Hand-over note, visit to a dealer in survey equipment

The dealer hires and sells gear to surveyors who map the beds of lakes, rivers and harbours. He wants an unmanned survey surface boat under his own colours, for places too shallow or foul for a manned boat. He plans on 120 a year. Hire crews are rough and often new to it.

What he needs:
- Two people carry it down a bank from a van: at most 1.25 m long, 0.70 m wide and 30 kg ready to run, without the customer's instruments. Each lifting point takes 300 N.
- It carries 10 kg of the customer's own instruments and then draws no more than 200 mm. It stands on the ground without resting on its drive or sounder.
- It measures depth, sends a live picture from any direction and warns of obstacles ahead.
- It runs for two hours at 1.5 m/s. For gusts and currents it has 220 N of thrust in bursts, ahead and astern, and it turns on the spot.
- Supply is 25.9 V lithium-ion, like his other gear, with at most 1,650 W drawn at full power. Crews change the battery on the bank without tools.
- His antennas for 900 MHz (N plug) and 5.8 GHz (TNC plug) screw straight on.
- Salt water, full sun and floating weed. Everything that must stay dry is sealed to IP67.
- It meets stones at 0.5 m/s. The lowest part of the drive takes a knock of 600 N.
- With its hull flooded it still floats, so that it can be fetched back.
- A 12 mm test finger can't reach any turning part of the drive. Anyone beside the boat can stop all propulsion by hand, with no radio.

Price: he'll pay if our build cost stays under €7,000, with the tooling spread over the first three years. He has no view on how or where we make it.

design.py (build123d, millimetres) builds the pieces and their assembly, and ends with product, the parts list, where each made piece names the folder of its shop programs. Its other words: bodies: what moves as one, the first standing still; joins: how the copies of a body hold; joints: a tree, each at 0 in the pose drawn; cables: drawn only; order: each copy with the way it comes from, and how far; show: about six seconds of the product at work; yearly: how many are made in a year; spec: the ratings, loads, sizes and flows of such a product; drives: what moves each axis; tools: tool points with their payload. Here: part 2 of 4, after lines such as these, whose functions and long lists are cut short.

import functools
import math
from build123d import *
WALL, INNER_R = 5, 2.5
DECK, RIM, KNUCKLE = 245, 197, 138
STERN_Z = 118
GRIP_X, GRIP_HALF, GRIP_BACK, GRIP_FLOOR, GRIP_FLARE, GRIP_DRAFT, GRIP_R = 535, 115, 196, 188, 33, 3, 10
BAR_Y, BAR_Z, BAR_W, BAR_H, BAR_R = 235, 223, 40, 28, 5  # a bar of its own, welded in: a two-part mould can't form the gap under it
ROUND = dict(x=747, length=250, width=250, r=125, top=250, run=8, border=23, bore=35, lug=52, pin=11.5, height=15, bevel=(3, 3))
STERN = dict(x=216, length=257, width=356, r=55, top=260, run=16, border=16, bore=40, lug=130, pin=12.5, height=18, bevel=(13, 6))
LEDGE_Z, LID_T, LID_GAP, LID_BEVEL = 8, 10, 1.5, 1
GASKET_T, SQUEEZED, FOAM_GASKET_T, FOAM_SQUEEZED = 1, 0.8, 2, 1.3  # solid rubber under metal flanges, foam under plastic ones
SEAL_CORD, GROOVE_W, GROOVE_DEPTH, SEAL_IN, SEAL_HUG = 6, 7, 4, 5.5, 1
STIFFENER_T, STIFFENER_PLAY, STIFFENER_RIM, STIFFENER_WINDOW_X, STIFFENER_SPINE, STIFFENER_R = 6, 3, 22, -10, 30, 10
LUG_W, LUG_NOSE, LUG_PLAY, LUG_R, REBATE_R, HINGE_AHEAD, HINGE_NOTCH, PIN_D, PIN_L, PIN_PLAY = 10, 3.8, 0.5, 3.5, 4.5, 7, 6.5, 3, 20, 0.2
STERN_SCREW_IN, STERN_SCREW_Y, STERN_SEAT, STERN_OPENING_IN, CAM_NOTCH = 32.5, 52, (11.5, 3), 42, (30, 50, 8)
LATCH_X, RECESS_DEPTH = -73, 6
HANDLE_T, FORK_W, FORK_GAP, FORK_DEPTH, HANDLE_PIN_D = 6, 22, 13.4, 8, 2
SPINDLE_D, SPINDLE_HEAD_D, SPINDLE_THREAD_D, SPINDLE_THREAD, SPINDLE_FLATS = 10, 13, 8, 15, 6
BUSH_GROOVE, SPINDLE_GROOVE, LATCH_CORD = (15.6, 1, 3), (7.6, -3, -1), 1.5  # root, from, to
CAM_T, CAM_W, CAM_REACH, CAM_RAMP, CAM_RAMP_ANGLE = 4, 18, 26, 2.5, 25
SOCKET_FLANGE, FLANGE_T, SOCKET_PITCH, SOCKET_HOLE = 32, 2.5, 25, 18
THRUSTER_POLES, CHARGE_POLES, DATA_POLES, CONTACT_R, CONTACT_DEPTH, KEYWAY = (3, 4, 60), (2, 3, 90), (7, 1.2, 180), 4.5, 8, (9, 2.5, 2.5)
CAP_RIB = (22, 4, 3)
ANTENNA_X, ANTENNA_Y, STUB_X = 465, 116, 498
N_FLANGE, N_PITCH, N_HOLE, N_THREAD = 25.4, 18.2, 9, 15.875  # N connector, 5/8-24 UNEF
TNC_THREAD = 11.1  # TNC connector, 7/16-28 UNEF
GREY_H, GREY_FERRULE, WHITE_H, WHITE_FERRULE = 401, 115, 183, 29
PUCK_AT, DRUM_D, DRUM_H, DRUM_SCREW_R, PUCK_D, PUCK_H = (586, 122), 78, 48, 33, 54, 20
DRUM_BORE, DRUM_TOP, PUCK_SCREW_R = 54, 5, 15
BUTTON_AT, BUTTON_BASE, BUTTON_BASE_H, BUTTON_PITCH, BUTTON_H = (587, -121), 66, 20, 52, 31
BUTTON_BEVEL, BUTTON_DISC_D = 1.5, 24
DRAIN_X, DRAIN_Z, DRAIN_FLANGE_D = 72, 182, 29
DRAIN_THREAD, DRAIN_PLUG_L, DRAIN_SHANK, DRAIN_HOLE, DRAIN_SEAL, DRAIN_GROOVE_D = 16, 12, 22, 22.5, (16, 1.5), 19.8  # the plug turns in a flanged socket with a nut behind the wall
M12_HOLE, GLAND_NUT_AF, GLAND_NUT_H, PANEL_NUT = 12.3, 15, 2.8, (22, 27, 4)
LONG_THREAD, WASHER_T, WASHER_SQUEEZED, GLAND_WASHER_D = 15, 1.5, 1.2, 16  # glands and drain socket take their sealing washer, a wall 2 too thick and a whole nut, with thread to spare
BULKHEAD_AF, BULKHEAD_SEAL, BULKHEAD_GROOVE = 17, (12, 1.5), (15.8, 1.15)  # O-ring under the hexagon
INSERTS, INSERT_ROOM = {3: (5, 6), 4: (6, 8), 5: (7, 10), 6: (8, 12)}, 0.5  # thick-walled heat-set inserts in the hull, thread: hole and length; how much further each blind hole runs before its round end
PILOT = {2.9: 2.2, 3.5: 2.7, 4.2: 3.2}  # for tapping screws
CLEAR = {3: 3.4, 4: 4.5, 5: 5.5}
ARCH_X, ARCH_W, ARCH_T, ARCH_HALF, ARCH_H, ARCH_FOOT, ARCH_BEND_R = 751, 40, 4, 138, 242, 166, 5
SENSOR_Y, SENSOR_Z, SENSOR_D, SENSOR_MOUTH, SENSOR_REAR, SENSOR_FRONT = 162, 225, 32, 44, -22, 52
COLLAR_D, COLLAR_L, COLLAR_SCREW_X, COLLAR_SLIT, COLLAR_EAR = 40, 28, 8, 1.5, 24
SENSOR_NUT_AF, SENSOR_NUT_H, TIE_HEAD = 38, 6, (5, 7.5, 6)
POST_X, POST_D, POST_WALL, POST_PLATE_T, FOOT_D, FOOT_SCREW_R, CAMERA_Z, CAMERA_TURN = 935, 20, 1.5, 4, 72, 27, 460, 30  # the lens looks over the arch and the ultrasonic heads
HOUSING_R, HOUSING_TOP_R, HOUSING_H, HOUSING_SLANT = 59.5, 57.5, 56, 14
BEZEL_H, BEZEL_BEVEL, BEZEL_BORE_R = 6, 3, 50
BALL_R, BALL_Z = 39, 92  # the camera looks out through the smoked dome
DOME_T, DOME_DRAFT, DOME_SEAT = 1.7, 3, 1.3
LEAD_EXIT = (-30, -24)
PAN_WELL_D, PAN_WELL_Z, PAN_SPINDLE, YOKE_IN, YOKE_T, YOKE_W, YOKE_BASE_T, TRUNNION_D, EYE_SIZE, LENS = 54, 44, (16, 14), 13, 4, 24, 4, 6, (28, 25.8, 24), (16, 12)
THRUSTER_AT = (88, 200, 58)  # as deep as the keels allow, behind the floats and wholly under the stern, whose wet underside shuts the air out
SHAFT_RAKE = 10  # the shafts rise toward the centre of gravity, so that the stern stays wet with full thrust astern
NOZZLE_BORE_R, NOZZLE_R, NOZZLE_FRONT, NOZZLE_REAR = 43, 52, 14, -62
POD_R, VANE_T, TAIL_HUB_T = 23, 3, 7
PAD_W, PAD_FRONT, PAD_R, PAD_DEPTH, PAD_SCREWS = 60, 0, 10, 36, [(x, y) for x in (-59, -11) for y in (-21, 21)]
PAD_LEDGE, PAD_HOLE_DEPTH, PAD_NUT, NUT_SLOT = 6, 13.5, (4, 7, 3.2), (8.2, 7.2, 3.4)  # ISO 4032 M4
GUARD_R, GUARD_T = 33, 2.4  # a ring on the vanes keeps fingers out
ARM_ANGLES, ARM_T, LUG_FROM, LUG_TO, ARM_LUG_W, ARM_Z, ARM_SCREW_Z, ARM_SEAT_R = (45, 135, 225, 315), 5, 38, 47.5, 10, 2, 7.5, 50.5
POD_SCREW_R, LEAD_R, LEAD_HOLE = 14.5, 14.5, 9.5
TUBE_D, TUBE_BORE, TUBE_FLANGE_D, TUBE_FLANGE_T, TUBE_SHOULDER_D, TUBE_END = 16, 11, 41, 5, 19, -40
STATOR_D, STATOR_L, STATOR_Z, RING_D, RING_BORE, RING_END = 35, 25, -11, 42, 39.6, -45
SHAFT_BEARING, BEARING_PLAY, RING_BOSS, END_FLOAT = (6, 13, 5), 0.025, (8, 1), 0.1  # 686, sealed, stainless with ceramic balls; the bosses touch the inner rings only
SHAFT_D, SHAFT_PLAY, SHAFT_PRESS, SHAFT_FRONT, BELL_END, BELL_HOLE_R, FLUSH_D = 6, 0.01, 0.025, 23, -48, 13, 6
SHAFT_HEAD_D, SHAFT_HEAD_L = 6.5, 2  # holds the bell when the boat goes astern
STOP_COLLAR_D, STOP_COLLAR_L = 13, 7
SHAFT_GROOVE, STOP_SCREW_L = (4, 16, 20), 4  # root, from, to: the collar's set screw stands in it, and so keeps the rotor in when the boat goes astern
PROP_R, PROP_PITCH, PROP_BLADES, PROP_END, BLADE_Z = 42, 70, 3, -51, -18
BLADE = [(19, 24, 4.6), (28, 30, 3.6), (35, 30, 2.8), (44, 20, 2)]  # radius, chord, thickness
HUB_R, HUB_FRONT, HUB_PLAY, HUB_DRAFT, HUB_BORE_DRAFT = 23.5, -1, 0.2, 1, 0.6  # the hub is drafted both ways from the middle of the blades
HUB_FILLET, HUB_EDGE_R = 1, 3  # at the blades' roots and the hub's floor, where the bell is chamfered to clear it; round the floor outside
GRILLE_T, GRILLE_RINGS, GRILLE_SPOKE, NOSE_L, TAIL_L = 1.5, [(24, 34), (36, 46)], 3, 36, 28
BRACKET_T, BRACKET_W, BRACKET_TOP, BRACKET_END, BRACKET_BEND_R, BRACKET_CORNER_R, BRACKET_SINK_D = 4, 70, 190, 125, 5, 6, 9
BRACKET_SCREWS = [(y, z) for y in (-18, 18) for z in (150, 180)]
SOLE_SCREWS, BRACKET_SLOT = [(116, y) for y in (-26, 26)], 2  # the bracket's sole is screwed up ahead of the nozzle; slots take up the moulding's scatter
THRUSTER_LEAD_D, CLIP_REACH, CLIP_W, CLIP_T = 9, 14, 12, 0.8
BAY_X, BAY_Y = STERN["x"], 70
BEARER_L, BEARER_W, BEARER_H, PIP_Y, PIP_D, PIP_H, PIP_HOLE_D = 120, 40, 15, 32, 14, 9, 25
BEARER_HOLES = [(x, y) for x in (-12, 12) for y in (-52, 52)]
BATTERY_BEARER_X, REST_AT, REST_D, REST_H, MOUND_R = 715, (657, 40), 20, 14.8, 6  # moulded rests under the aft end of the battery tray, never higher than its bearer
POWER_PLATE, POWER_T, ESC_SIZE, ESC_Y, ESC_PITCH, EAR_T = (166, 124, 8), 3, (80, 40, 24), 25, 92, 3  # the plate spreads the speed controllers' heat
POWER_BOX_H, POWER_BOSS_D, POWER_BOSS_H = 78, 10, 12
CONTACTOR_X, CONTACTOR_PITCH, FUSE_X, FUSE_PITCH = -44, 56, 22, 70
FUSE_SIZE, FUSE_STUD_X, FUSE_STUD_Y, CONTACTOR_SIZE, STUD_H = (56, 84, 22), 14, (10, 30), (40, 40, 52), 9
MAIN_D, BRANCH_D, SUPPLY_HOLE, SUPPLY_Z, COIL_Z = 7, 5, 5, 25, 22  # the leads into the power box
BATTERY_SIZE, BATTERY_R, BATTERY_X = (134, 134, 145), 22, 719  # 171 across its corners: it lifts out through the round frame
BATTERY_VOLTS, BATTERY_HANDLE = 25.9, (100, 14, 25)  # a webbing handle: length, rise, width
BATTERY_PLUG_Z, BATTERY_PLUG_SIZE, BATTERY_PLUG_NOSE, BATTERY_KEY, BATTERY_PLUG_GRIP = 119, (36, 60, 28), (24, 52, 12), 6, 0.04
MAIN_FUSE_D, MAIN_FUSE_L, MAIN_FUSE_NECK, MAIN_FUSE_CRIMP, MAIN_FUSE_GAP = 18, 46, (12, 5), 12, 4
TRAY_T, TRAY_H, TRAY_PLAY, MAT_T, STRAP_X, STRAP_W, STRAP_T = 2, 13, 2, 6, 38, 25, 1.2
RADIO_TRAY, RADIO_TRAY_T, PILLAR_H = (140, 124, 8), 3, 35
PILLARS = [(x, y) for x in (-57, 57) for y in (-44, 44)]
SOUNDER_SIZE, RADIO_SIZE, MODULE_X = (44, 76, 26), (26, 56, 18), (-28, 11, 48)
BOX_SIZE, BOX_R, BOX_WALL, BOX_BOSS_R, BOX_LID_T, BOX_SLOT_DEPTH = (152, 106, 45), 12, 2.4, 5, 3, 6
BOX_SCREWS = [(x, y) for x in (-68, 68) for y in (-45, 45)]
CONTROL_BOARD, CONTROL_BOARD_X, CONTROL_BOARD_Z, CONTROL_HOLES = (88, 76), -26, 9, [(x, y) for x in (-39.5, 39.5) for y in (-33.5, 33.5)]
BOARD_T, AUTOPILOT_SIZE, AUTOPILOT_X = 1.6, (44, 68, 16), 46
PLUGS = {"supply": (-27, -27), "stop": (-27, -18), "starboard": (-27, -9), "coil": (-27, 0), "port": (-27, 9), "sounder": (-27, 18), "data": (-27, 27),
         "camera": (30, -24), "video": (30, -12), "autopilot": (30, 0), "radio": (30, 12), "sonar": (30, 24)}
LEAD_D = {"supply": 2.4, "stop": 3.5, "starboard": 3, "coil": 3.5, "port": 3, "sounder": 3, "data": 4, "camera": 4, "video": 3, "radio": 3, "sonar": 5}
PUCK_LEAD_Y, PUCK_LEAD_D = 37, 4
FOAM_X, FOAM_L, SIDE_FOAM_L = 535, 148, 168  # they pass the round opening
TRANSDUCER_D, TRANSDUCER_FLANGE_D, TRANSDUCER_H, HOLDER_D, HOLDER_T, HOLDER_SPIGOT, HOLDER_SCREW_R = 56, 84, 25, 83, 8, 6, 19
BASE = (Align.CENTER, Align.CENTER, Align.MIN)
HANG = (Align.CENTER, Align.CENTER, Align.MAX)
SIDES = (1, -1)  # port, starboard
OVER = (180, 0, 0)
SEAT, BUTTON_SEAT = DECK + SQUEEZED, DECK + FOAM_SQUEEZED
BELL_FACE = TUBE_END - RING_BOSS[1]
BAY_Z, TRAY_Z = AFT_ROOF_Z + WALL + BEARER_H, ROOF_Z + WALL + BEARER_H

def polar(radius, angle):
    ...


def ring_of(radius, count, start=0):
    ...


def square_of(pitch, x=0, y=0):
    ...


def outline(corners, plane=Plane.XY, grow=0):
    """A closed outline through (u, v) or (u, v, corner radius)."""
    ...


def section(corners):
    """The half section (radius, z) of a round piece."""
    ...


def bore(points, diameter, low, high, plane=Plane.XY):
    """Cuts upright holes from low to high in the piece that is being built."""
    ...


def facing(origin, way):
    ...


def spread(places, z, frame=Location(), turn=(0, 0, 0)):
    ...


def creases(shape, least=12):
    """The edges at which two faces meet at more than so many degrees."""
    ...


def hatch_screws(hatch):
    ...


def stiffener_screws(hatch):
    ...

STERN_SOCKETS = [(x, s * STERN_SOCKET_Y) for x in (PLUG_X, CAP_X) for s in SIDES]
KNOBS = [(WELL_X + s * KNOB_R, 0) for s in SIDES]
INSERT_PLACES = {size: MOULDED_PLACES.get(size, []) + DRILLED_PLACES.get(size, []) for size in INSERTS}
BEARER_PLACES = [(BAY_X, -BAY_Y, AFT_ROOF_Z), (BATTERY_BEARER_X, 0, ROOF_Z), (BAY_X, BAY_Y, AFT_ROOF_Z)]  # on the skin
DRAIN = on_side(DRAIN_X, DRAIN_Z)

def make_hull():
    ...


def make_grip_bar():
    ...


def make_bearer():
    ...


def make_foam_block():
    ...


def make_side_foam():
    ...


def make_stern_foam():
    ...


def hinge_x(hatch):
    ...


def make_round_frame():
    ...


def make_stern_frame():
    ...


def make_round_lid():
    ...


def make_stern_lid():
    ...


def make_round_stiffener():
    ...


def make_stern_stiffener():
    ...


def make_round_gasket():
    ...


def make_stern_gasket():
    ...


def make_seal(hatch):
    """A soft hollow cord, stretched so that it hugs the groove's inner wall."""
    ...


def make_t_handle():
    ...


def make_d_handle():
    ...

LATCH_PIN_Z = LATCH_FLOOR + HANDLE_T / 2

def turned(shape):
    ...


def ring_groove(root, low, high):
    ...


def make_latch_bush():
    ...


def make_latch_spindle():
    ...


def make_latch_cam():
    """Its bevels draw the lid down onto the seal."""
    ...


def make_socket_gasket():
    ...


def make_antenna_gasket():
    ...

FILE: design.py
def make_bezel():
    with BuildPart() as bezel:
        revolve(section([(BEZEL_BORE_R - 6, 0), (HOUSING_TOP_R, 0), (HOUSING_TOP_R, BEZEL_H - BEZEL_BEVEL), (HOUSING_TOP_R - BEZEL_BEVEL, BEZEL_H), (BEZEL_BORE_R, BEZEL_H),
                         (BEZEL_BORE_R, DOME_SEAT), (BEZEL_BORE_R - 6, DOME_SEAT)]), Axis.Z)
    return bezel.part


def make_yoke():
    axle, out = BALL_Z - PAN_WELL_Z, YOKE_IN + YOKE_T
    with BuildPart() as yoke:
        revolve(stack([(PAN_SPINDLE[0], 0.1 - PAN_SPINDLE[1], 0.1), (PAN_WELL_D - 4, 0.1, YOKE_BASE_T)]), Axis.Z)
        extrude(outline([(-YOKE_W / 2, YOKE_BASE_T), (YOKE_W / 2, YOKE_BASE_T), (8, axle + 10, 6), (-8, axle + 10, 6)], Plane.XZ), out, both=True)
        with Locations((0, 0, YOKE_BASE_T)):
            Box(2 * YOKE_W, 2 * YOKE_IN, 2 * axle, align=BASE, mode=Mode.SUBTRACT)
        bore([(0, axle)], TRUNNION_D + 0.2, -out, out, Plane.XZ)
    return yoke.part


def make_eye():
    with BuildPart() as eye:
        Box(*EYE_SIZE)
        Cylinder(TRUNNION_D / 2, 2 * (YOKE_IN + YOKE_T), rotation=(90, 0, 0))
        with BuildSketch(Plane.YZ.offset(EYE_SIZE[0] / 2)):
            Circle(LENS[0] / 2)
        extrude(amount=LENS[1])
    return eye.part


# ---------------------------------------------------------------- thrusters

POD_SCREWS = [(s * POD_SCREW_R, 0) for s in SIDES]
PROP_SCREWS = [(s * BELL_HOLE_R, 0) for s in SIDES]
FLUSH_HOLES = [(0, s * BELL_HOLE_R) for s in SIDES]
NOSE_Z, NOSE_SEAT_Z = NOZZLE_FRONT + GRILLE_T, 25
LEAD_WAY = (0, math.sin(math.radians(25)), math.cos(math.radians(25)))
RAKE_RUN, RAKE_RISE = polar(1, SHAFT_RAKE)
PAD = Plane((0, 0, 0), x_dir=(0, -RAKE_RISE, RAKE_RUN), z_dir=(0, RAKE_RUN, RAKE_RISE)).offset(STERN_Z - BRACKET_T - THRUSTER_AT[2])  # the pad's face, level in the boat


def radial(angle, z):
    return facing((0, 0, z), (*polar(1, angle), 0))


def make_nozzle():
    pad = [(PAD_FRONT, -PAD_W / 2, PAD_R), (PAD_FRONT, PAD_W / 2, PAD_R), (2 * NOZZLE_REAR, PAD_W / 2), (2 * NOZZLE_REAR, -PAD_W / 2)]
    half, high = NUT_SLOT[1] / 2, NUT_SLOT[2]
    slot = [(-half, 0), (-half, -high), (half, -high), (half + 0.7 * high, -high / 2), (half, 0)]  # for a nut; its gable prints without support
    with BuildPart() as nozzle:
        extrude(outline(pad, PAD), -PAD_DEPTH)
        split(bisect_by=Plane.XY.offset(NOZZLE_REAR))
        bore([(0, 0)], 2 * NOZZLE_BORE_R + 4, NOZZLE_REAR, NOZZLE_FRONT)
        with BuildSketch(Plane.XZ):
            with BuildLine():
                Polyline((NOZZLE_R, -14), (NOZZLE_R, NOZZLE_FRONT - 4), (NOZZLE_R - 1.5, NOZZLE_FRONT), (NOZZLE_BORE_R + 4, NOZZLE_FRONT))
                RadiusArc((NOZZLE_BORE_R + 4, NOZZLE_FRONT), (NOZZLE_BORE_R, ARM_Z), -20)
                Polyline((NOZZLE_BORE_R, ARM_Z), (NOZZLE_BORE_R, NOZZLE_REAR), (NOZZLE_BORE_R + 3.5, NOZZLE_REAR))
                RadiusArc((NOZZLE_BORE_R + 3.5, NOZZLE_REAR), (NOZZLE_R, -14), -215)
            make_face()
        revolve(axis=Axis.Z)
        with BuildSketch(Plane.XY.offset(NOZZLE_REAR)):
            Circle(GUARD_R + GUARD_T / 2)
            Circle(GUARD_R - GUARD_T / 2, mode=Mode.SUBTRACT)
            Circle(POD_R)
            Rectangle(2 * NOZZLE_BORE_R + 2, VANE_T)
            Rectangle(VANE_T, 2 * NOZZLE_BORE_R + 2)
        extrude(amount=TAIL_HUB_T)
        with BuildSketch(Plane.XY.offset(ARM_Z)):
            with PolarLocations(0, 4, ARM_ANGLES[0]):
                Rectangle(LUG_TO + 0.2, ARM_LUG_W + 0.4, align=(Align.MIN, Align.CENTER))
        extrude(amount=NOZZLE_FRONT, mode=Mode.SUBTRACT)
        for angle in ARM_ANGLES:
            bore([(0, 0)], CLEAR[3], LUG_TO, NOZZLE_R + 1, radial(angle, ARM_SCREW_Z))
            bore([(0, 0)], 6.5, ARM_SEAT_R, NOZZLE_R + 1, radial(angle, ARM_SCREW_Z))
        bore(PAD_SCREWS, CLEAR[4], -PAD_HOLE_DEPTH, 1, PAD)
        for x, y in PAD_SCREWS:
            end = PAD.location * Location((x, y - math.copysign(NUT_SLOT[0] / 2, y), -PAD_LEDGE), (90, 0, 0))
            extrude(outline(slot, Plane(end)), PAD_W / 2, dir=PAD.y_dir * math.copysign(1, y), mode=Mode.SUBTRACT)
        bore([(0, 0)], 4, NOZZLE_REAR, NOZZLE_REAR + TAIL_HUB_T)
    return nozzle.part


def make_spider():
    foil = [(-ARM_T / 2 + 1, NOZZLE_FRONT), (ARM_T / 2 - 1, NOZZLE_FRONT), (ARM_T / 2, NOZZLE_FRONT - 3), (0.9, ARM_Z), (-0.9, ARM_Z), (-ARM_T / 2, NOZZLE_FRONT - 3)]
    with BuildPart() as spider:
        Cylinder(POD_R, NOZZLE_FRONT, align=BASE)
        for angle in ARM_ANGLES:
            extrude(outline(foil, Plane.YZ.rotated((0, 0, angle))), LUG_FROM + 1)
        with BuildSketch(Plane.XY.offset(ARM_Z)):
            with PolarLocations(0, 4, ARM_ANGLES[0]):
                add(outline([(LUG_FROM - 4, -0.9), (LUG_FROM + 3, -ARM_LUG_W / 2), (LUG_TO, -ARM_LUG_W / 2), (LUG_TO, ARM_LUG_W / 2), (LUG_FROM + 3, ARM_LUG_W / 2), (LUG_FROM - 4, 0.9)]))
        extrude(amount=NOZZLE_FRONT - ARM_Z)
        for angle in ARM_ANGLES:
            bore([(0, 0)], 4, LUG_TO - 6, LUG_TO, radial(angle, ARM_SCREW_Z))
        bore([(0, 0)], TUBE_D + 0.3, 0, NOZZLE_FRONT)
        bore(POD_SCREWS, CLEAR[3], 0, NOZZLE_FRONT)
        bore([(0, LEAD_R)], LEAD_HOLE, 0, NOZZLE_FRONT)
    return spider.part


TUBE_R, SEAT_R, BOSS_R = TUBE_D / 2 - 0.02, (SHAFT_BEARING[1] + BEARING_PLAY) / 2, RING_BOSS[0] / 2
BEARING_Z = [NOZZLE_FRONT - SHAFT_BEARING[2], TUBE_END]
BEARING_TUBE = ([(TUBE_R - 0.5, NOZZLE_FRONT), (TUBE_R, NOZZLE_FRONT - 0.5), (TUBE_R, 0), (TUBE_FLANGE_D / 2, 0), (TUBE_FLANGE_D / 2, -TUBE_FLANGE_T), (TUBE_SHOULDER_D / 2, -TUBE_FLANGE_T),
                 (TUBE_SHOULDER_D / 2, STATOR_Z), (TUBE_R, STATOR_Z), (TUBE_R, TUBE_END + 0.5), (TUBE_R - 0.5, TUBE_END)],
                [(SEAT_R + 0.3, NOZZLE_FRONT), (SEAT_R, NOZZLE_FRONT - 0.3), (SEAT_R, BEARING_Z[0]), (TUBE_BORE / 2, BEARING_Z[0]),
                 (TUBE_BORE / 2, TUBE_END + SHAFT_BEARING[2]), (SEAT_R, TUBE_END + SHAFT_BEARING[2]), (SEAT_R, TUBE_END + 0.3), (SEAT_R + 0.3, TUBE_END)])
SHAFT_R, SHAFT_SEAT_R, SHAFT_END = (SHAFT_D - SHAFT_PLAY) / 2, (SHAFT_D + SHAFT_PRESS) / 2, BELL_END - SHAFT_HEAD_L
SHAFT = ([(SHAFT_R - 0.5, SHAFT_FRONT), (SHAFT_R, SHAFT_FRONT - 0.5), (SHAFT_R, BELL_FACE), (SHAFT_SEAT_R, BELL_FACE), (SHAFT_SEAT_R, BELL_END),
          (SHAFT_HEAD_D / 2, BELL_END), (SHAFT_HEAD_D / 2, SHAFT_END + 0.5), (SHAFT_HEAD_D / 2 - 0.5, SHAFT_END)], None)
BELL_R = RING_BORE / 2 - 0.025
BELL = ([(BOSS_R, TUBE_END), (BOSS_R, BELL_FACE), (BELL_R - 0.5, BELL_FACE), (BELL_R, BELL_FACE - 0.5), (BELL_R, RING_END), (RING_D / 2, RING_END),
         (RING_D / 2, BELL_END + HUB_FILLET), (RING_D / 2 - HUB_FILLET, BELL_END)],
        [(SHAFT_D / 2, TUBE_END), (SHAFT_D / 2, BELL_END)])
STOP_COLLAR = ([(STOP_COLLAR_D / 2 - 0.5, STOP_COLLAR_L), (STOP_COLLAR_D / 2, STOP_COLLAR_L - 0.5), (STOP_COLLAR_D / 2, RING_BOSS[1]), (BOSS_R, RING_BOSS[1]), (BOSS_R, 0)],
               [(SHAFT_D / 2 + 0.01, STOP_COLLAR_L), (SHAFT_D / 2 + 0.01, 0)])
STOP_SCREW_Z = (STOP_COLLAR_L + RING_BOSS[1]) / 2


def make_bearing_tube():
    with BuildPart() as tube:
        revolve(turned(BEARING_TUBE), Axis.Z)
        bore(POD_SCREWS, 3, -TUBE_FLANGE_T, 0)
        bore([(0, LEAD_R)], LEAD_HOLE, -TUBE_FLANGE_T, 0)
    return tube.part


def make_shaft():
    with BuildPart() as shaft:
        revolve(turned(SHAFT), Axis.Z)
        ring_groove(*SHAFT_GROOVE)
    return shaft.part


def make_bell():
    with BuildPart() as bell:
        revolve(turned(BELL), Axis.Z)
        bore(PROP_SCREWS, 3, BELL_END, BELL_FACE)
        bore(FLUSH_HOLES, FLUSH_D, BELL_END, BELL_FACE)
    return bell.part


def make_stop_collar():
    with BuildPart() as collar:
        revolve(turned(STOP_COLLAR), Axis.Z)
        bore([(0, STOP_SCREW_Z)], 3, 0, STOP_COLLAR_D / 2, Plane.YZ)
    return collar.part


def blade_angle(radius):
    return math.degrees(math.atan2(PROP_PITCH, 2 * math.pi * radius))


def make_blade():
    with BuildPart() as blade:
        for radius, chord, thickness in BLADE:
            with BuildSketch(Plane.YZ.offset(radius)):
                with BuildLine():
                    for flank in (90, 270):
                        EllipticalCenterArc((0, BLADE_Z), chord / 2, thickness / 2, flank, arc_size=180, rotation=blade_angle(radius))
                make_face()
        loft()
        Cylinder(PROP_R, -2 * PROP_END, rotation=(0, 0, 180), mode=Mode.INTERSECT)
    return blade.part


@functools.cache
def make_right_propeller():
    blade, seat, draft, bore_draft = make_blade(), RING_D / 2 + HUB_PLAY, math.tan(math.radians(HUB_DRAFT)), math.tan(math.radians(HUB_BORE_DRAFT))
    hub = [(0, PROP_END), (HUB_R - draft * (BLADE_Z - PROP_END), PROP_END, HUB_EDGE_R), (HUB_R, BLADE_Z), (HUB_R - draft * (HUB_FRONT - BLADE_Z), HUB_FRONT), (0, HUB_FRONT)]
    with BuildPart() as propeller:
        revolve(outline(hub, Plane.XZ.rotated((0, 0, 180))), Axis.Z)
        with PolarLocations(0, PROP_BLADES):
            add(blade)
        roots = [e for e in creases(propeller.part) if (e @ 0.5).Z < HUB_FRONT - 1 and math.hypot((e @ 0.5).X, (e @ 0.5).Y) < HUB_R + 1]
        fillet(roots, HUB_FILLET)
        revolve(section([(0, BELL_END), (seat, BELL_END, HUB_FILLET), (seat - bore_draft * BELL_END, 0), (0, 0)]), Axis.Z, mode=Mode.SUBTRACT)
        bore([(0, 0)], SHAFT_HEAD_D + 0.3, PROP_END, 0)
        bore(PROP_SCREWS, CLEAR[3], PROP_END, 0)
        bore(FLUSH_HOLES, FLUSH_D, PROP_END, 0)
    return propeller.part


def make_left_propeller():
    right = make_right_propeller()
    with BuildPart() as propeller:
        add(mirror(right, Plane.XZ, mode=Mode.PRIVATE))
    return propeller.part


def ogive(length, tip):
    with BuildSketch(Plane.XZ) as half:
        with BuildLine():
            Polyline((tip, length), (0, length), (0, 0), (POD_R, 0))
            TangentArc((POD_R, 0), (tip, length), tangent=(0, 1))
        make_face()
    return half.sketch


def make_nose_cone():
    with BuildPart() as cone:
        revolve(ogive(NOSE_L, 6), Axis.Z)
        fillet(cone.edges().group_by(Axis.Z)[-1], 6)
        revolve(section([(0, 0), (8, 0), (8, 9), (0, 17)]), Axis.Z, mode=Mode.SUBTRACT)
        bore(POD_SCREWS, CLEAR[3], 0, NOSE_L)
        with BuildSketch(Plane.XY.offset(NOSE_SEAT_Z - NOSE_Z)):
            with PolarLocations(POD_SCREW_R + POD_R / 2, 2):
                SlotCenterToCenter(POD_R, 6.5)
        with BuildSketch(Plane((0, LEAD_R, 0), x_dir=(1, 0, 0), z_dir=LEAD_WAY).offset(-4)):
            with Locations((0, POD_R / 2)):
                SlotCenterToCenter(POD_R, LEAD_HOLE + 1, rotation=90)
        extrude(amount=NOSE_L, mode=Mode.SUBTRACT)
    return cone.part


def make_tail_cone():
    with BuildPart() as cone:
        revolve(ogive(TAIL_L, 6), Axis.Z)
        bore([(0, 0)], CLEAR[3], 0, TAIL_L)
        bore([(0, 0)], 6.5, 6, TAIL_L)
    return cone.part


def make_grille():
    with BuildPart() as grille:
        with BuildSketch():
            for inner, outer in GRILLE_RINGS[::-1]:
                Circle(outer)
                Circle(inner, mode=Mode.SUBTRACT)
            with PolarLocations(0, 4, angular_range=180):
                Rectangle(2 * NOZZLE_R, GRILLE_SPOKE, mode=Mode.SUBTRACT)
        Cylinder(NOZZLE_R - 1.5, GRILLE_T, align=BASE)
        extrude(amount=GRILLE_T, mode=Mode.SUBTRACT)
        bore([(0, 0)], STOP_COLLAR_D + 2, 0, GRILLE_T)
        bore(POD_SCREWS, CLEAR[3], 0, GRILLE_T)
        bore([(0, LEAD_R)], LEAD_HOLE + 1, 0, GRILLE_T)
    return grille.part


BRACKET_PAD_HOLES = [(THRUSTER_AT[0] + x, y) for x, y in PAD_SCREWS]


def make_bracket():
    low = STERN_Z - BRACKET_T
    side = [(0, STERN_Z, BRACKET_BEND_R), (0, BRACKET_TOP), (-BRACKET_T, BRACKET_TOP), (-BRACKET_T, low, BRACKET_BEND_R + BRACKET_T), (BRACKET_END, low), (BRACKET_END, STERN_Z)]
    with BuildPart() as bracket:
        extrude(outline(side, Plane.XZ), BRACKET_W / 2, both=True)
        fillet(bracket.edges().filter_by(Axis.X).group_by(Axis.Z)[-1] + bracket.edges().filter_by(Axis.Z).group_by(Axis.X)[-1], BRACKET_CORNER_R)
        for plane, places, turn in ((Plane.YZ, BRACKET_SCREWS, 90), (Plane.XY.offset(STERN_Z), SOLE_SCREWS, 0)):
            with BuildSketch(plane):
                with Locations(*places):
                    SlotCenterToCenter(BRACKET_SLOT, CLEAR[5], rotation=turn)
            extrude(amount=-BRACKET_T, mode=Mode.SUBTRACT)
        with Locations(*((x, y, STERN_Z) for x, y in BRACKET_PAD_HOLES)):
            CounterSinkHole(CLEAR[4] / 2, BRACKET_SINK_D / 2, BRACKET_T, 90)
    return bracket.part


# ---------------------------------------------------------------- trays and boxes

CONTACTOR_SCREWS = [(CONTACTOR_X, s * CONTACTOR_PITCH / 2) for s in SIDES]
FUSE_SCREWS = [(FUSE_X + s * FUSE_PITCH / 2, 0) for s in SIDES]
POWER_SCREWS = CONTACTOR_SCREWS + FUSE_SCREWS
ESC_SCREWS = [(a * ESC_PITCH / 2, s * ESC_Y) for s in SIDES for a in SIDES]
BATTERY_HOLES = [(BATTERY_BEARER_X + x - BATTERY_X, y) for x, y in BEARER_HOLES]
MODULE_SCREWS = [(x, s * (size[1] / 2 + 5)) for x, size in zip(MODULE_X, (SOUNDER_SIZE, RADIO_SIZE, RADIO_SIZE)) for s in SIDES]
TRAY_IN = (BATTERY_SIZE[0] + 2 * TRAY_PLAY, BATTERY_SIZE[1] + 2 * TRAY_PLAY)
TRAY_RELIEF = 8


def make_power_plate():
    with BuildPart() as plate:
        with BuildSketch():
            RectangleRounded(*POWER_PLATE)
        extrude(amount=POWER_T)
        bore(BEARER_HOLES, CLEAR[4], 0, POWER_T)
        bore(ESC_SCREWS, 4, 0, POWER_T)
        bore(PILLARS, 3, 0, POWER_T)
    return plate.part


def make_battery_tray():
    with BuildPart() as tray:
        for plane, inside, across in ((Plane.XZ, *TRAY_IN), (Plane.YZ, *TRAY_IN[::-1])):
            half = [(inside / 2, TRAY_T, TRAY_T), (inside / 2, TRAY_H, 0), (inside / 2 + TRAY_T, TRAY_H, 0), (inside / 2 + TRAY_T, 0, 2 * TRAY_T)]
            extrude(outline(half + [(-u, z, r) for u, z, r in half[::-1]], plane), across / 2 - TRAY_RELIEF, both=True)
        bore(BATTERY_HOLES, CLEAR[4], 0, TRAY_T)
    return tray.part


def make_battery_mat():
    with BuildPart() as mat:
        with BuildSketch():
            RectangleRounded(BATTERY_SIZE[0] - 2, BATTERY_SIZE[1] - 2, BATTERY_R)
        extrude(amount=MAT_T)
        bore(BATTERY_HOLES, 11, 0, MAT_T)
    return mat.part


def make_radio_tray():
    with BuildPart() as tray:
        with BuildSketch():
            RectangleRounded(*RADIO_TRAY)
        extrude(amount=RADIO_TRAY_T)
        bore(BEARER_HOLES, CLEAR[4], 0, RADIO_TRAY_T)
        bore(PILLARS + MODULE_SCREWS, 3, 0, RADIO_TRAY_T)
    return tray.part


CONTROL_SCREWS = [(CONTROL_BOARD_X + x, y) for x, y in CONTROL_HOLES]
# Each lead is pushed into a slot as wide as itself, which takes the loom's pull off its plug.
BOX_SLOTS = [(math.copysign(1, PLUGS[plug][0]), PLUGS[plug][1], d) for plug, d in LEAD_D.items()] + [(-1, PUCK_LEAD_Y, PUCK_LEAD_D)]


# The holes in the power box's fore wall, as wide as their leads: y, z, diameter
STUD_Z, MINUS_Y = POWER_BOSS_H + FUSE_SIZE[2] + STUD_H / 2, sum(FUSE_STUD_Y) / 2
POWER_HOLES = [(0, SUPPLY_Z, SUPPLY_HOLE), *((s * y, STUD_Z, d) for s in SIDES for y, d in ((FUSE_STUD_Y[0], MAIN_D), (MINUS_Y, BRANCH_D), (FUSE_STUD_Y[1], BRANCH_D)))]


def box_shell(height):
    """An open box that stands on four pillars, with a boss in each corner for its lid."""
    length, width, _ = BOX_SIZE
    with BuildPart() as box:
        with BuildSketch():
            RectangleRounded(length, width, BOX_R)
        extrude(amount=height)
        with BuildSketch(Plane.XY.offset(BOX_WALL)):
            Rectangle(length - 2 * BOX_WALL, width - 2 * BOX_WALL)
            with Locations(*((x + math.copysign(BOX_BOSS_R, x), y + math.copysign(BOX_BOSS_R, y)) for x, y in BOX_SCREWS)):
                RectangleRounded(4 * BOX_BOSS_R, 4 * BOX_BOSS_R, BOX_BOSS_R, mode=Mode.SUBTRACT)
        extrude(amount=height, mode=Mode.SUBTRACT)
        bore(BOX_SCREWS, PILOT[2.9], height - 10, height)
        bore(PILLARS, CLEAR[3], 0, BOX_WALL)
    return box.part


def make_control_box():
    length, _, height = BOX_SIZE
    shell = box_shell(height)
    with BuildPart() as box:
        add(shell)
        with Locations(*CONTROL_SCREWS):
            Cylinder(3.5, CONTROL_BOARD_Z, align=BASE)
        bore(CONTROL_SCREWS, PILOT[2.9], CONTROL_BOARD_Z - 7.5, CONTROL_BOARD_Z)
        for end, y, d in BOX_SLOTS:
            with BuildSketch(Plane.YZ.offset(end * length / 2)):
                with Locations((y, height)):
                    SlotCenterToCenter(2 * BOX_SLOT_DEPTH, d, rotation=90)
            extrude(amount=BOX_WALL, both=True, mode=Mode.SUBTRACT)
    return box.part


def make_power_box():
    length, width, _ = BOX_SIZE
    shell = box_shell(POWER_BOX_H)
    with BuildPart() as box:
        add(shell)
        with BuildSketch():
            with Locations(*POWER_SCREWS):
                Circle(POWER_BOSS_D / 2)
            with Locations((CONTACTOR_X, 0)):
                SlotOverall(CONTACTOR_SIZE[0], BOX_WALL)
            with Locations((FUSE_X, 0)):
                SlotOverall(FUSE_SIZE[1], BOX_WALL, rotation=90)
        extrude(amount=POWER_BOSS_H)
        bore(POWER_SCREWS, PILOT[4.2], POWER_BOSS_H - 10.5, POWER_BOSS_H)
        for y, z, d in POWER_HOLES:
            bore([(y, z)], d, length / 2 - BOX_WALL, length / 2, Plane.YZ)
        bore([(CONTACTOR_X, COIL_Z)], LEAD_D["coil"], -width / 2, BOX_WALL - width / 2, Plane.XZ)
    return box.part


def make_box_lid():
    with BuildPart() as lid:
        with BuildSketch():
            RectangleRounded(*BOX_SIZE[:2], BOX_R)
        extrude(amount=BOX_LID_T)
        bore(BOX_SCREWS, CLEAR[3], 0, BOX_LID_T)
    return lid.part


def make_control_lid():
    return make_box_lid()


def make_power_lid():
    return make_box_lid()


def make_control_board():
    with BuildPart() as board:
        with BuildSketch():
            RectangleRounded(*CONTROL_BOARD, 3)
        extrude(amount=BOARD_T)
        bore(CONTROL_HOLES, 3.2, 0, BOARD_T)
    return board.part


# ---------------------------------------------------------------- standard parts

# Head diameter, head height, width of the drive
HEADS = {"ISO7380": {3: (5.7, 1.65, 2), 4: (7.6, 2.2, 2.5), 5: (9.5, 2.75, 3)},
         "ISO7380-2": {4: (9.4, 2.2, 2.5)},
         "ISO4762": {3: (5.5, 3, 2.5), 4: (7, 4, 3)},
         "ISO10642": {4: (8.96, 2.48, 2.5)},
         "TAPPING": {2.9: (5.5, 2.41, 2), 3.5: (6.6, 2.9, 2.5), 4.2: (8, 3.49, 3)},
         "ISO4026": {3: (3, 0, 1.5)}}


def hexagon(across_flats, low, high, mode=Mode.ADD):
    with BuildSketch(Plane.XY.offset(low)) as sketch:
        RegularPolygon(across_flats / 2, 6, major_radius=False)
    extrude(sketch.sketch, high - low, mode=mode)


def stack(steps, hole=0):
    """The half section of a stepped round part: (diameter, from, to) from the bottom up."""
    side = [(d / 2, z) for d, *ends in steps for z in ends]
    return section([(hole / 2, side[0][1]), *side, (hole / 2, side[-1][1])])


@functools.cache
def make_screw(name):
    standard, size = name.split()
    d, length = map(float, size.lstrip("M").split("x"))
    head, high, drive = HEADS[standard][d]
    r, h = d / 2, head / 2
    tip = [(0, -length), (0.1 * d, -length), (r, 0.8 * d - length)] if standard == "TAPPING" else [(0, -length), (0.76 * r, -length), (r, 0.24 * r - length)]
    top = {"ISO7380": [(r, 0), (h, 0), (h, 0.15 * high), (0.9 * h, 0.4 * high), (0.42 * h, high), (0, high)],
           "ISO7380-2": [(r, 0), (h, 0), (h, 0.36 * high), (0.76 * h, 0.36 * high), (0.36 * h, high), (0, high)],
           "ISO4762": [(r, 0), (h, 0), (h, 0.9 * high), (0.9 * h, high), (0, high)],
           "ISO10642": [(r, -high), (h, 0), (0, 0)],
           "TAPPING": [(r, 0), (h, 0), (h, 0.55 * high), (0.65 * h, high), (0, high)],
           "ISO4026": [(r, 0), (0, 0)]}[standard]
    with BuildPart() as screw:
        revolve(section(tip + top), Axis.Z)
        hexagon(drive, top[-1][1] - 0.4 * d, top[-1][1], Mode.SUBTRACT)
    return screw.part


def make_round(steps, hole=0):
    with BuildPart() as part:
        revolve(stack(steps, hole), Axis.Z)
    return part.part


def make_insert(thread, diameter, length):
    return make_round([(diameter, -length, 0)], thread)


def make_pin(diameter, length):
    with BuildPart() as pin:
        Cylinder(diameter / 2, length, align=BASE)
        chamfer(pin.edges().filter_by(GeomType.CIRCLE), diameter / 10)
    return pin.part


def make_nut(thread, across_flats, height):
    with BuildPart() as nut:
        hexagon(across_flats, 0, height)
        bore([(0, 0)], thread, 0, height)
    return nut.part


def make_lock_nut():
    with BuildPart() as nut:
        hexagon(13, 0, 6.8)
        Cylinder(6, 9.2, align=BASE)
        bore([(0, 0)], SPINDLE_THREAD_D, 0, 9.2)
    return nut.part


def make_o_ring(inside, cord):
    with BuildPart() as ring:
        Torus((inside + cord) / 2, cord / 2)
    return ring.part


def make_bearing_rings(inside, outside, width):
    rim = (outside - inside) * 0.32
    return make_round([(inside + rim, 0, width)], inside), make_round([(outside, 0, width)], inside + rim + 0.2)


def make_gland():
    with BuildPart() as gland:
        revolve(section([(3.25, -LONG_THREAD), (6, -LONG_THREAD), (6, 5.5), (8.35, 5.5), (8.35, 16), (7.9, 17.2), (6, 22), (3.25, 22)]), Axis.Z)
        hexagon(GLAND_WASHER_D, 0, 3.5)
        bore([(0, 0)], 6.5, -LONG_THREAD, 22)
    return gland.part


def make_sealing_washer(inside, outside):
    return make_round([(outside, 0, WASHER_T)], inside)

# ---------------------------------------------------------------- bought units

def make_flange_socket(flange, pitch, barrel, height, body):
    with BuildPart() as socket:
        with BuildSketch():
            RectangleRounded(flange, flange, 3)
        extrude(amount=FLANGE_T)
        revolve(stack([(body, -16, 0), (barrel, 0, height)]), Axis.Z)
        bore(square_of(pitch), 3.2, 0, FLANGE_T)
    return socket.part


def make_deck_socket(poles, contact_d, key_angle):
    shell = make_flange_socket(SOCKET_FLANGE, SOCKET_PITCH, 22, 12, SOCKET_HOLE - 1)
    with BuildPart() as socket:
        add(shell)
        with BuildSketch(Plane.XY.offset(12)):
            with PolarLocations(CONTACT_R, poles):
                Circle(contact_d / 2)
            with PolarLocations(KEYWAY[0] - KEYWAY[1] / 2, 1, key_angle):
                Rectangle(*KEYWAY[1:])
        extrude(amount=-CONTACT_DEPTH, mode=Mode.SUBTRACT)
    return socket.part


def make_n_socket():
    return make_flange_socket(N_FLANGE, N_PITCH, N_THREAD, 17, N_HOLE - 1)


def make_thruster_plug():
    with BuildPart() as plug:
        revolve(section([(11, 6), (13.5, 6), (13.5, 18), (9, 21), (9, 54), (10.5, 54), (7, 62), (0, 62), (0, 12), (11, 12)]), Axis.Z)
        hexagon(23, 45, 55)
    return plug.part


def make_socket_cap():
    with BuildPart() as cap:
        revolve(section([(11, 6), (13, 6), (13, 13), (11.5, 14.5), (0, 14.5), (0, 12), (11, 12)]), Axis.Z)
        with BuildSketch(Plane.XY.offset(14.5)):
            SlotOverall(*CAP_RIB[:2], rotation=90)
        extrude(amount=CAP_RIB[2])
    return cap.part


def make_bulkhead(steps, hole=0):
    """A fitting with an M12 x 1.5 shank and a hexagon on the deck."""
    with BuildPart() as fitting:
        revolve(stack([(12, -12, 0), *steps], hole), Axis.Z)
        hexagon(BULKHEAD_AF, 0, 4)
        revolve(stack([(BULKHEAD_GROOVE[0], 0, BULKHEAD_GROOVE[1])], 12), Axis.Z, mode=Mode.SUBTRACT)
    return fitting.part


def make_grey_ferrule():
    with BuildPart() as ferrule:
        revolve(stack([(20, 6, 24), (18, 24, GREY_FERRULE - 23), (22, GREY_FERRULE - 23, GREY_FERRULE)]), Axis.Z)
        bore([(0, 0)], N_THREAD, 6, 17)
        bore([(0, 0)], 19, GREY_FERRULE - 20, GREY_FERRULE)
    return ferrule.part


def make_grey_antenna():
    with BuildPart() as antenna:
        revolve(stack([(19, GREY_FERRULE - 20, GREY_H - 16), (21, GREY_H - 16, GREY_H)]), Axis.Z)
        fillet(antenna.edges().group_by(Axis.Z)[-1], 2)
    return antenna.part


def make_tnc_plug():
    with BuildPart() as plug:
        revolve(stack([(14.5, 9, 22), (11, 22, WHITE_FERRULE + 8)]), Axis.Z)
        bore([(0, 0)], TNC_THREAD, 9, 17)
    return plug.part


def make_white_antenna():
    with BuildPart() as antenna:
        revolve(stack([(21, WHITE_FERRULE, WHITE_H)]), Axis.Z)
        fillet(antenna.edges().group_by(Axis.Z)[-1], 3)
        with Locations(Location((-8, 0, WHITE_H - 2), (0, 32, 0))):
            Cylinder(1, 17, align=BASE)
        bore([(0, 0)], 11, WHITE_FERRULE, WHITE_FERRULE + 8)
    return antenna.part


def make_knob():
    with BuildPart() as knob:
        revolve(section([(0, -8), (3, -8), (3, 0), (6.5, 0), (7.5, 12), (14, 17), (14, 24), (11, 26), (0, 26)]), Axis.Z)
        bore(ring_of(16.5, 6), 9, 10, 26)
    return knob.part


def make_puck():
    with BuildPart() as puck:
        revolve(section([(0, 0), (PUCK_D / 2, 0), (PUCK_D / 2, 6, 2), (PUCK_D / 2 - 5, 8), (PUCK_D / 2 - 9, PUCK_H, 8), (0, PUCK_H)]), Axis.Z)
        bore([(s * PUCK_SCREW_R, 0) for s in SIDES], 3, 0, 6)
    return puck.part


def make_button_body():
    return make_round([(19, -42, -14), (22, -14, 0), (30, 0, 12)])


def make_button_head():
    with BuildPart() as head:
        revolve(section([(15.2, 4), (24, 4), (24, 12, 5), (17, 22, 4), (16, BUTTON_H, 3), (0, BUTTON_H), (0, 16), (15.2, 16)]), Axis.Z)
        revolve(stack([(BUTTON_DISC_D + 1, BUTTON_H - 0.8, BUTTON_H)], BUTTON_DISC_D - 1), Axis.Z, mode=Mode.SUBTRACT)
    return head.part


def make_drain_socket():
    with BuildPart() as socket:
        revolve(stack([(DRAIN_SHANK, -LONG_THREAD, 0), (DRAIN_FLANGE_D, 0, FLANGE_T)], DRAIN_THREAD), Axis.Z)
        chamfer(socket.edges().group_by(Axis.Z)[-1].sort_by(SortBy.RADIUS)[-1], 1)
    return socket.part


def make_drain_plug():
    with BuildPart() as plug:
        revolve(section([(0, -DRAIN_PLUG_L), (DRAIN_THREAD / 2, -DRAIN_PLUG_L), (DRAIN_THREAD / 2, 0), (12, 0), (12, 7, 2.5), (0, 7)]), Axis.Z)
        revolve(stack([(DRAIN_GROOVE_D, 0, BULKHEAD_GROOVE[1])], DRAIN_THREAD), Axis.Z, mode=Mode.SUBTRACT)
        bore(ring_of(13, 12), 3, 1.5, 7)
    return plug.part


def make_sensor():
    body, mouth = SENSOR_D / 2, SENSOR_MOUTH / 2
    with BuildPart() as sensor:
        revolve(section([(0, SENSOR_REAR), (body, SENSOR_REAR, 2), (body, COLLAR_L / 2), (body + 2, COLLAR_L / 2), (mouth - 2, SENSOR_FRONT - 10), (mouth, SENSOR_FRONT - 5),
                         (mouth, SENSOR_FRONT), (mouth - 3.5, SENSOR_FRONT), (11, 24), (0, 24)]), Axis.Z)
    return sensor.part


TIE_LEADS_X, TIE_LEAD_D = (8, 13.5), LEAD_D["sonar"]


def make_cable_tie():
    low, side = -ARCH_T - TIE_LEAD_D - 0.4, ARCH_W / 2
    loop = [(-side, 0), (-side, -ARCH_T), (TIE_LEADS_X[0] - 1.5, low), (TIE_LEADS_X[1] + 2.5, low), (side, -ARCH_T), (side, 0)]
    with BuildPart() as tie:
        extrude(outline(loop, Plane.XZ, 1.2), 2.4, both=True)
        with Locations((side + TIE_HEAD[0] / 2, 0, -ARCH_T / 2)):
            Box(*TIE_HEAD)
        extrude(outline(loop, Plane.XZ), 2.4, both=True, mode=Mode.SUBTRACT)
    return tie.part


def make_lead_clip():
    """Its screw stands at the origin, and its loop holds the thruster's lead."""
    r = THRUSTER_LEAD_D / 2
    with BuildPart() as clip:
        with BuildSketch(Plane.XZ):
            Polygon((-CLIP_W / 2, 0), (CLIP_REACH, 0), (CLIP_REACH, 2 * CLIP_T), (-CLIP_W / 2, 2 * CLIP_T), align=None)
            with Locations((CLIP_REACH, r + CLIP_T)):
                Circle(r + CLIP_T)
                Circle(r, mode=Mode.SUBTRACT)
        extrude(amount=CLIP_W / 2, both=True)
        bore([(0, 0)], CLEAR[5], 0, 2 * CLIP_T)
    return clip.part


def make_inline_plug(diameter, length):
    with BuildPart() as plug:
        r = diameter / 2
        revolve(section([(2, 0), (r - 1, 0), (r, 1), (r, 0.65 * length), (0.55 * r + 0.5, length), (2, length)]), Axis.Z)
    return plug.part


def make_stator():
    low = STATOR_Z - STATOR_L
    with BuildPart() as stator:
        revolve(stack([(STATOR_D, low, STATOR_Z)], TUBE_D), Axis.Z)
        with Locations((0, 0, low)):
            with PolarLocations(STATOR_D / 2, 12):
                Box(3, 2, STATOR_L, align=BASE, mode=Mode.SUBTRACT)
        for ends in ((low - 4, low), (STATOR_Z, STATOR_Z + 4)):
            revolve(stack([(STATOR_D - 4, *ends)], TUBE_SHOULDER_D + 1), Axis.Z)
    return stator.part


def make_magnet_ring():
    low = STATOR_Z - STATOR_L
    with BuildPart() as ring:
        revolve(stack([(RING_D, RING_END, STATOR_Z + 2)], RING_BORE), Axis.Z)
        with Locations((0, 0, low)):
            with PolarLocations(STATOR_D / 2 + 0.5, 14):
                Box(2.2, 6.4, STATOR_L, align=(Align.MIN, Align.CENTER, Align.MIN))
    return ring.part


def make_case(size, radius=3, ears=(), hole=0, fins=0):
    """A boxed unit that stands on z = 0, with screw ears at the places given."""
    with BuildPart() as case:
        with BuildSketch():
            RectangleRounded(size[0], size[1], radius)
        extrude(amount=size[2])
        if ears:
            with BuildSketch():
                SlotCenterToCenter(math.dist(*ears), 2.5 * hole, rotation=90 * (ears[0][0] == 0))
            extrude(amount=EAR_T)
            bore(ears, hole, 0, EAR_T)
        if fins:
            with Locations((0, 0, size[2])):
                with GridLocations(0, size[1] / (fins + 1), 1, fins):
                    Box(size[0], 3, 5, align=HANG, mode=Mode.SUBTRACT)
    return case.part


FUSE_STUDS = [(a * FUSE_STUD_X, s * y) for a in SIDES for s in SIDES for y in FUSE_STUD_Y]
CONTACTOR_STUDS = [(s * FUSE_STUD_Y[0], 0) for s in SIDES]


def make_with_studs(size, radius, pitch, studs):
    case = make_case(size, radius, [(s * pitch / 2, 0) for s in SIDES], CLEAR[4])
    with BuildPart() as unit:
        add(case)
        with Locations(*((x, y, size[2]) for x, y in studs)):
            Cylinder(5, STUD_H, align=BASE)
    return unit.part


BATTERY_SOCKET = Plane((BATTERY_SIZE[0] / 2, 0, BATTERY_PLUG_Z), x_dir=(0, 0, 1), z_dir=(1, 0, 0))  # in the fore face; its contacts lie sunk


def plug_nose(plane=Plane.XY, grip=0):
    """One corner is cut off as a key."""
    u, v = ((size + grip) / 2 for size in BATTERY_PLUG_NOSE[:2])
    return outline([(-u, -v, 2), (u, -v, 2), (u, v - BATTERY_KEY), (u - BATTERY_KEY, v), (-u, v, 2)], plane)


def make_battery():
    half, rise, top = BATTERY_HANDLE[0] / 2, BATTERY_HANDLE[1], Plane.YZ.shift_origin((0, 0, BATTERY_SIZE[2]))
    side = [(half, 0), (half - 20, rise)], [(half - 21, rise - 2), (half - 6, 0)]
    handle = [*side[0], *((-y, z) for y, z in side[0][::-1]), *((-y, z) for y, z in side[1][::-1]), *side[1]]
    with BuildPart() as battery:
        with BuildSketch():
            RectangleRounded(*BATTERY_SIZE[:2], BATTERY_R)
        extrude(amount=BATTERY_SIZE[2])
        fillet(battery.faces().filter_by(Plane.XY).edges(), 5)
        extrude(plug_nose(BATTERY_SOCKET), -BATTERY_PLUG_NOSE[2], mode=Mode.SUBTRACT)
        extrude(outline(handle, top), BATTERY_HANDLE[2] / 2, both=True)
    return battery.part


def make_battery_plug():
    with BuildPart() as plug:
        with BuildSketch():
            RectangleRounded(*BATTERY_PLUG_SIZE[:2], 4)
        extrude(amount=BATTERY_PLUG_SIZE[2])
        extrude(plug_nose(grip=BATTERY_PLUG_GRIP), -BATTERY_PLUG_NOSE[2])
    return plug.part


def make_main_fuse():
    """A sealed holder with the plus lead crimped into each end."""
    neck, end = MAIN_FUSE_NECK
    with BuildPart() as holder:
        revolve(stack([(neck, 0, end), (MAIN_FUSE_D, end, MAIN_FUSE_L - end), (neck, MAIN_FUSE_L - end, MAIN_FUSE_L)]), Axis.Z)
        for low in (0, MAIN_FUSE_L - MAIN_FUSE_CRIMP):
            bore([(0, 0)], MAIN_D, low, low + MAIN_FUSE_CRIMP)
    return holder.part


def make_strap():
    side, top = TRAY_IN[0] / 2 + TRAY_T, TRAY_T + MAT_T + BATTERY_SIZE[2]
    half = [(side, 0, 2 * TRAY_T), (side, TRAY_H + 2, 0), (BATTERY_SIZE[0] / 2, top, 4.5)]
    loop = half + [(-x, z, r) for x, z, r in half[::-1]]
    with BuildPart() as strap:
        extrude(outline(loop, Plane.XZ, STRAP_T), STRAP_W / 2, both=True)
        extrude(outline(loop, Plane.XZ), STRAP_W / 2, both=True, mode=Mode.SUBTRACT)
    return strap.part


def make_buckle():
    with BuildPart() as buckle:
        extrude(outline([(-18, 0), (18, 0), (18, 4, 2), (-8, 9, 4), (-18, 9, 3)], Plane.XZ), STRAP_W / 2 + 3, both=True)
    return buckle.part


def make_pillar():
    with BuildPart() as pillar:
        hexagon(5.5, 0, PILLAR_H)
        Cylinder(1.5, 5, align=HANG)
        bore([(0, 0)], 3, PILLAR_H - 8, PILLAR_H)
    return pillar.part


def make_transducer():
    with BuildPart() as transducer:
        revolve(section([(0, -7), (TRANSDUCER_D / 2, -7), (TRANSDUCER_FLANGE_D / 2, -2), (TRANSDUCER_FLANGE_D / 2, 0), (TRANSDUCER_D / 2, 0), (TRANSDUCER_D / 2, TRANSDUCER_H), (0, TRANSDUCER_H)]), Axis.Z)
        bore(ring_of(HOLDER_SCREW_R, 3), 4, TRANSDUCER_H - 12, TRANSDUCER_H)
    return transducer.part


# ---------------------------------------------------------------- places

HATCHES = {"Round": ROUND, "Stern": STERN}
FRAME = {name: Pos(h["x"], 0, h["top"] + FOAM_SQUEEZED) for name, h in HATCHES.items()}
LATCH = {name: FRAME[name] * Pos(LATCH_X, 0, LEDGE_Z) for name in HATCHES}
THRUSTERS = [Plane((THRUSTER_AT[0], s * THRUSTER_AT[1], THRUSTER_AT[2]), x_dir=(0, 1, 0), z_dir=(RAKE_RUN, 0, RAKE_RISE)).location for s in SIDES]
BRACKETS = [Pos(0, s * THRUSTER_AT[1], 0) for s in SIDES]
ARCH = Pos(ARCH_X, 0, DECK)
COLLARS = [ARCH * Plane((0, s * SENSOR_Y, SENSOR_Z), x_dir=(0, s, 0), z_dir=(s, 0, 0)).location for s in SIDES]
PAN = Pos(POST_X, 0, CAMERA_Z)
CAMERA = PAN * Rot(0, 0, CAMERA_TURN)
TILT = PAN * Pos(0, 0, BALL_Z)
POWER = Pos(BAY_X, -BAY_Y, BAY_Z)
POWER_BOX = POWER * Pos(0, 0, POWER_T + PILLAR_H)
TRAY = Pos(BATTERY_X, 0, TRAY_Z)
BATTERY = TRAY * Pos(0, 0, TRAY_T + MAT_T)
BATTERY_PLUG = BATTERY * BATTERY_SOCKET.location
RED_OUT, BLACK_OUT, CHARGE_OUT = (BATTERY_PLUG * Pos(up, BATTERY_PLUG_SIZE[1] / 2, BATTERY_PLUG_SIZE[2] / 2) for up in (11, -3, -12))  # where the leads leave the plug
MAIN_FUSE = RED_OUT * Location((0, MAIN_FUSE_GAP, 0), (-90, 0, 0))
RADIO = Location((BAY_X, BAY_Y, BAY_Z), (0, 0, 180))
BOX = RADIO * Pos(0, 0, RADIO_TRAY_T + PILLAR_H)
DRAIN_MOUTH = DRAIN * Pos(0, 0, WASHER_SQUEEZED + FLANGE_T)
DRUM = Pos(*PUCK_AT, DECK)
BUTTON = Pos(*BUTTON_AT, BUTTON_SEAT + BUTTON_BASE_H)
SIDE_FOAM_X = [FOAM_X - s * (FOAM_L + SIDE_FOAM_L) / 2 for s in SIDES]
CLIPPED = (3, 7)  # of the transom's screws, the upper outboard ones
LEAD_X, LEAD_Y, _ = (CAMERA * Pos(*LEAD_EXIT)).position
LEAD_PLUG_Z, INLINE_AT, INLINE_L, JACK_AT, JACK_L, JACK_CAP_L = 314, (948, -42, 281), 58, (943, -22, 293), 16, 28

if __name__ == "__main__":
    screw = make_screw
    insert_m3, gland_nut = make_insert(3, 4, 4), make_nut(12, GLAND_NUT_AF, GLAND_NUT_H)
    inner_ring, outer_ring = make_bearing_rings(*SHAFT_BEARING)
    bearings = [Pos(0, 0, z) for z in BEARING_Z]
    hinges = [FRAME[n] * facing((hinge_x(h), s * (h["lug"] + LUG_W), h["pin"]), (0, -s, 0)).location for n, h in HATCHES.items() for s in SIDES]

    def all_at(piece, places):
        return [place * piece for place in places]

    def on_thrusters(piece, *places):
        return [thruster * place * piece for thruster in THRUSTERS for place in places or [Location()]]

    def on_latches(piece, place=Location()):
        return [latch * place * piece for latch in LATCH.values()]

    assembly = Compound(children=[
        Location() * make_hull(),  # Hull-1
        *all_at(make_grip_bar(), [Location((GRIP_X, s * BAR_Y, BAR_Z), (0, 0, 90 - 90 * s)) for s in SIDES]),  # Grip bar
        *all_at(make_bearer(), [Pos(x, y, z + WALL + BEARER_H) for x, y, z in BEARER_PLACES]),  # Bearer
        *all_at(make_foam_block(), [Location((FOAM_X, 0, 0), (0, 0, 90 - 90 * s)) for s in SIDES]),  # Foam block
        *all_at(make_side_foam(), [Location((x, 0, 0), (0, 0, 90 - 90 * s)) for x in SIDE_FOAM_X for s in SIDES]),  # Side foam
        Location() * make_stern_foam(),  # Stern foam-1
        *all_at(make_insert(4, *INSERTS[4]), INSERT_PLACES[4]),  # Deck insert
        *all_at(make_insert(3, *INSERTS[3]), INSERT_PLACES[3]),  # Socket insert
        *all_at(make_insert(5, *INSERTS[5]), INSERT_PLACES[5]),  # Transom insert
        *all_at(make_insert(6, *INSERTS[6]), INSERT_PLACES[6]),  # Knob insert
        *all_at(make_knob(), spread(KNOBS, DECK)),  # Knob
        DRAIN * make_sealing_washer(DRAIN_SHANK, DRAIN_FLANGE_D),  # Drain washer-1
        DRAIN * Pos(0, 0, WASHER_SQUEEZED) * make_drain_socket(),  # Drain socket-1
        DRAIN * Location((0, 0, -WALL), OVER) * make_nut(*PANEL_NUT),  # Drain nut-1
        DRAIN_MOUTH * Pos(0, 0, BULKHEAD_GROOVE[1] / 2) * make_o_ring(*DRAIN_SEAL),  # Drain seal-1
        DRAIN_MOUTH * make_drain_plug(),  # Drain plug-1

        Pos(ROUND["x"], 0, ROUND["top"]) * make_round_gasket(),  # Round gasket-1
        FRAME["Round"] * make_round_frame(),  # Round frame-1
        *all_at(screw("ISO7380-2 M4x25"), spread(hatch_screws(ROUND), ROUND["height"], FRAME["Round"])),  # Round frame screw
        FRAME["Round"] * Pos(0, 0, LEDGE_Z - GROOVE_DEPTH / 2) * make_seal(ROUND),  # Round seal-1
        FRAME["Round"] * Pos(0, 0, LEDGE_Z) * make_round_lid(),  # Round lid-1
        FRAME["Round"] * Pos(0, 0, LEDGE_Z - STIFFENER_T) * make_round_stiffener(),  # Round stiffener-1
        LATCH["Round"] * Pos(0, 0, LATCH_PIN_Z) * make_t_handle(),  # T handle-1
        Pos(STERN["x"], 0, STERN["top"]) * make_stern_gasket(),  # Stern gasket-1
        FRAME["Stern"] * make_stern_frame(),  # Stern frame-1
        *all_at(screw("ISO7380-2 M4x12"), spread(hatch_screws(STERN), LEDGE_Z - STERN_SEAT[1], FRAME["Stern"])),  # Stern frame screw
        FRAME["Stern"] * Pos(0, 0, LEDGE_Z - GROOVE_DEPTH / 2) * make_seal(STERN),  # Stern seal-1
        FRAME["Stern"] * Pos(0, 0, LEDGE_Z) * make_stern_lid(),  # Stern lid-1
        FRAME["Stern"] * Pos(0, 0, LEDGE_Z - STIFFENER_T) * make_stern_stiffener(),  # Stern stiffener-1
        LATCH["Stern"] * Pos(0, 0, LATCH_PIN_Z) * make_d_handle(),  # D handle-1
        *all_at(make_pin(PIN_D, PIN_L), hinges),  # Hinge pin
        *all_at(screw("TAPPING 3.5x13"), [p for n, h in HATCHES.items() for p in spread(stiffener_screws(h), LEDGE_Z - STIFFENER_T, FRAME[n], OVER)]),  # Stiffener screw
        *on_latches(make_latch_bush()),  # Latch bush
        *on_latches(make_o_ring(15.5, LATCH_CORD), Pos(0, 0, sum(BUSH_GROOVE[1:]) / 2)),  # Bush seal
        *on_latches(make_latch_spindle()),  # Latch spindle
        *on_latches(make_o_ring(7.5, LATCH_CORD), Pos(0, 0, sum(SPINDLE_GROOVE[1:]) / 2)),  # Latch seal
        *on_latches(make_pin(HANDLE_PIN_D, FORK_W), Location((0, FORK_W / 2, LATCH_PIN_Z), (90, 0, 0))),  # Handle pin
        *on_latches(make_latch_cam(), Pos(0, 0, -LEDGE_Z - CAM_T)),  # Latch cam
        *on_latches(make_lock_nut(), Location((0, 0, -LEDGE_Z - CAM_T), OVER)),  # Latch nut

        *all_at(make_socket_gasket(), spread(STERN_SOCKETS, DECK)),  # Socket gasket
        *all_at(make_deck_socket(*THRUSTER_POLES), spread(STERN_SOCKETS[:2], SEAT)),  # Thruster socket
        Pos(*STERN_SOCKETS[2], SEAT) * make_deck_socket(*DATA_POLES),  # Service socket-1
        Pos(*STERN_SOCKETS[3], SEAT) * make_deck_socket(*CHARGE_POLES),  # Charge socket-1
        *all_at(make_thruster_plug(), spread(STERN_SOCKETS[:2], SEAT)),  # Thruster plug
        *all_at(make_socket_cap(), spread(STERN_SOCKETS[2:], SEAT)),  # Socket cap
        Pos(ANTENNA_X, ANTENNA_Y, DECK) * make_antenna_gasket(),  # Antenna gasket-1
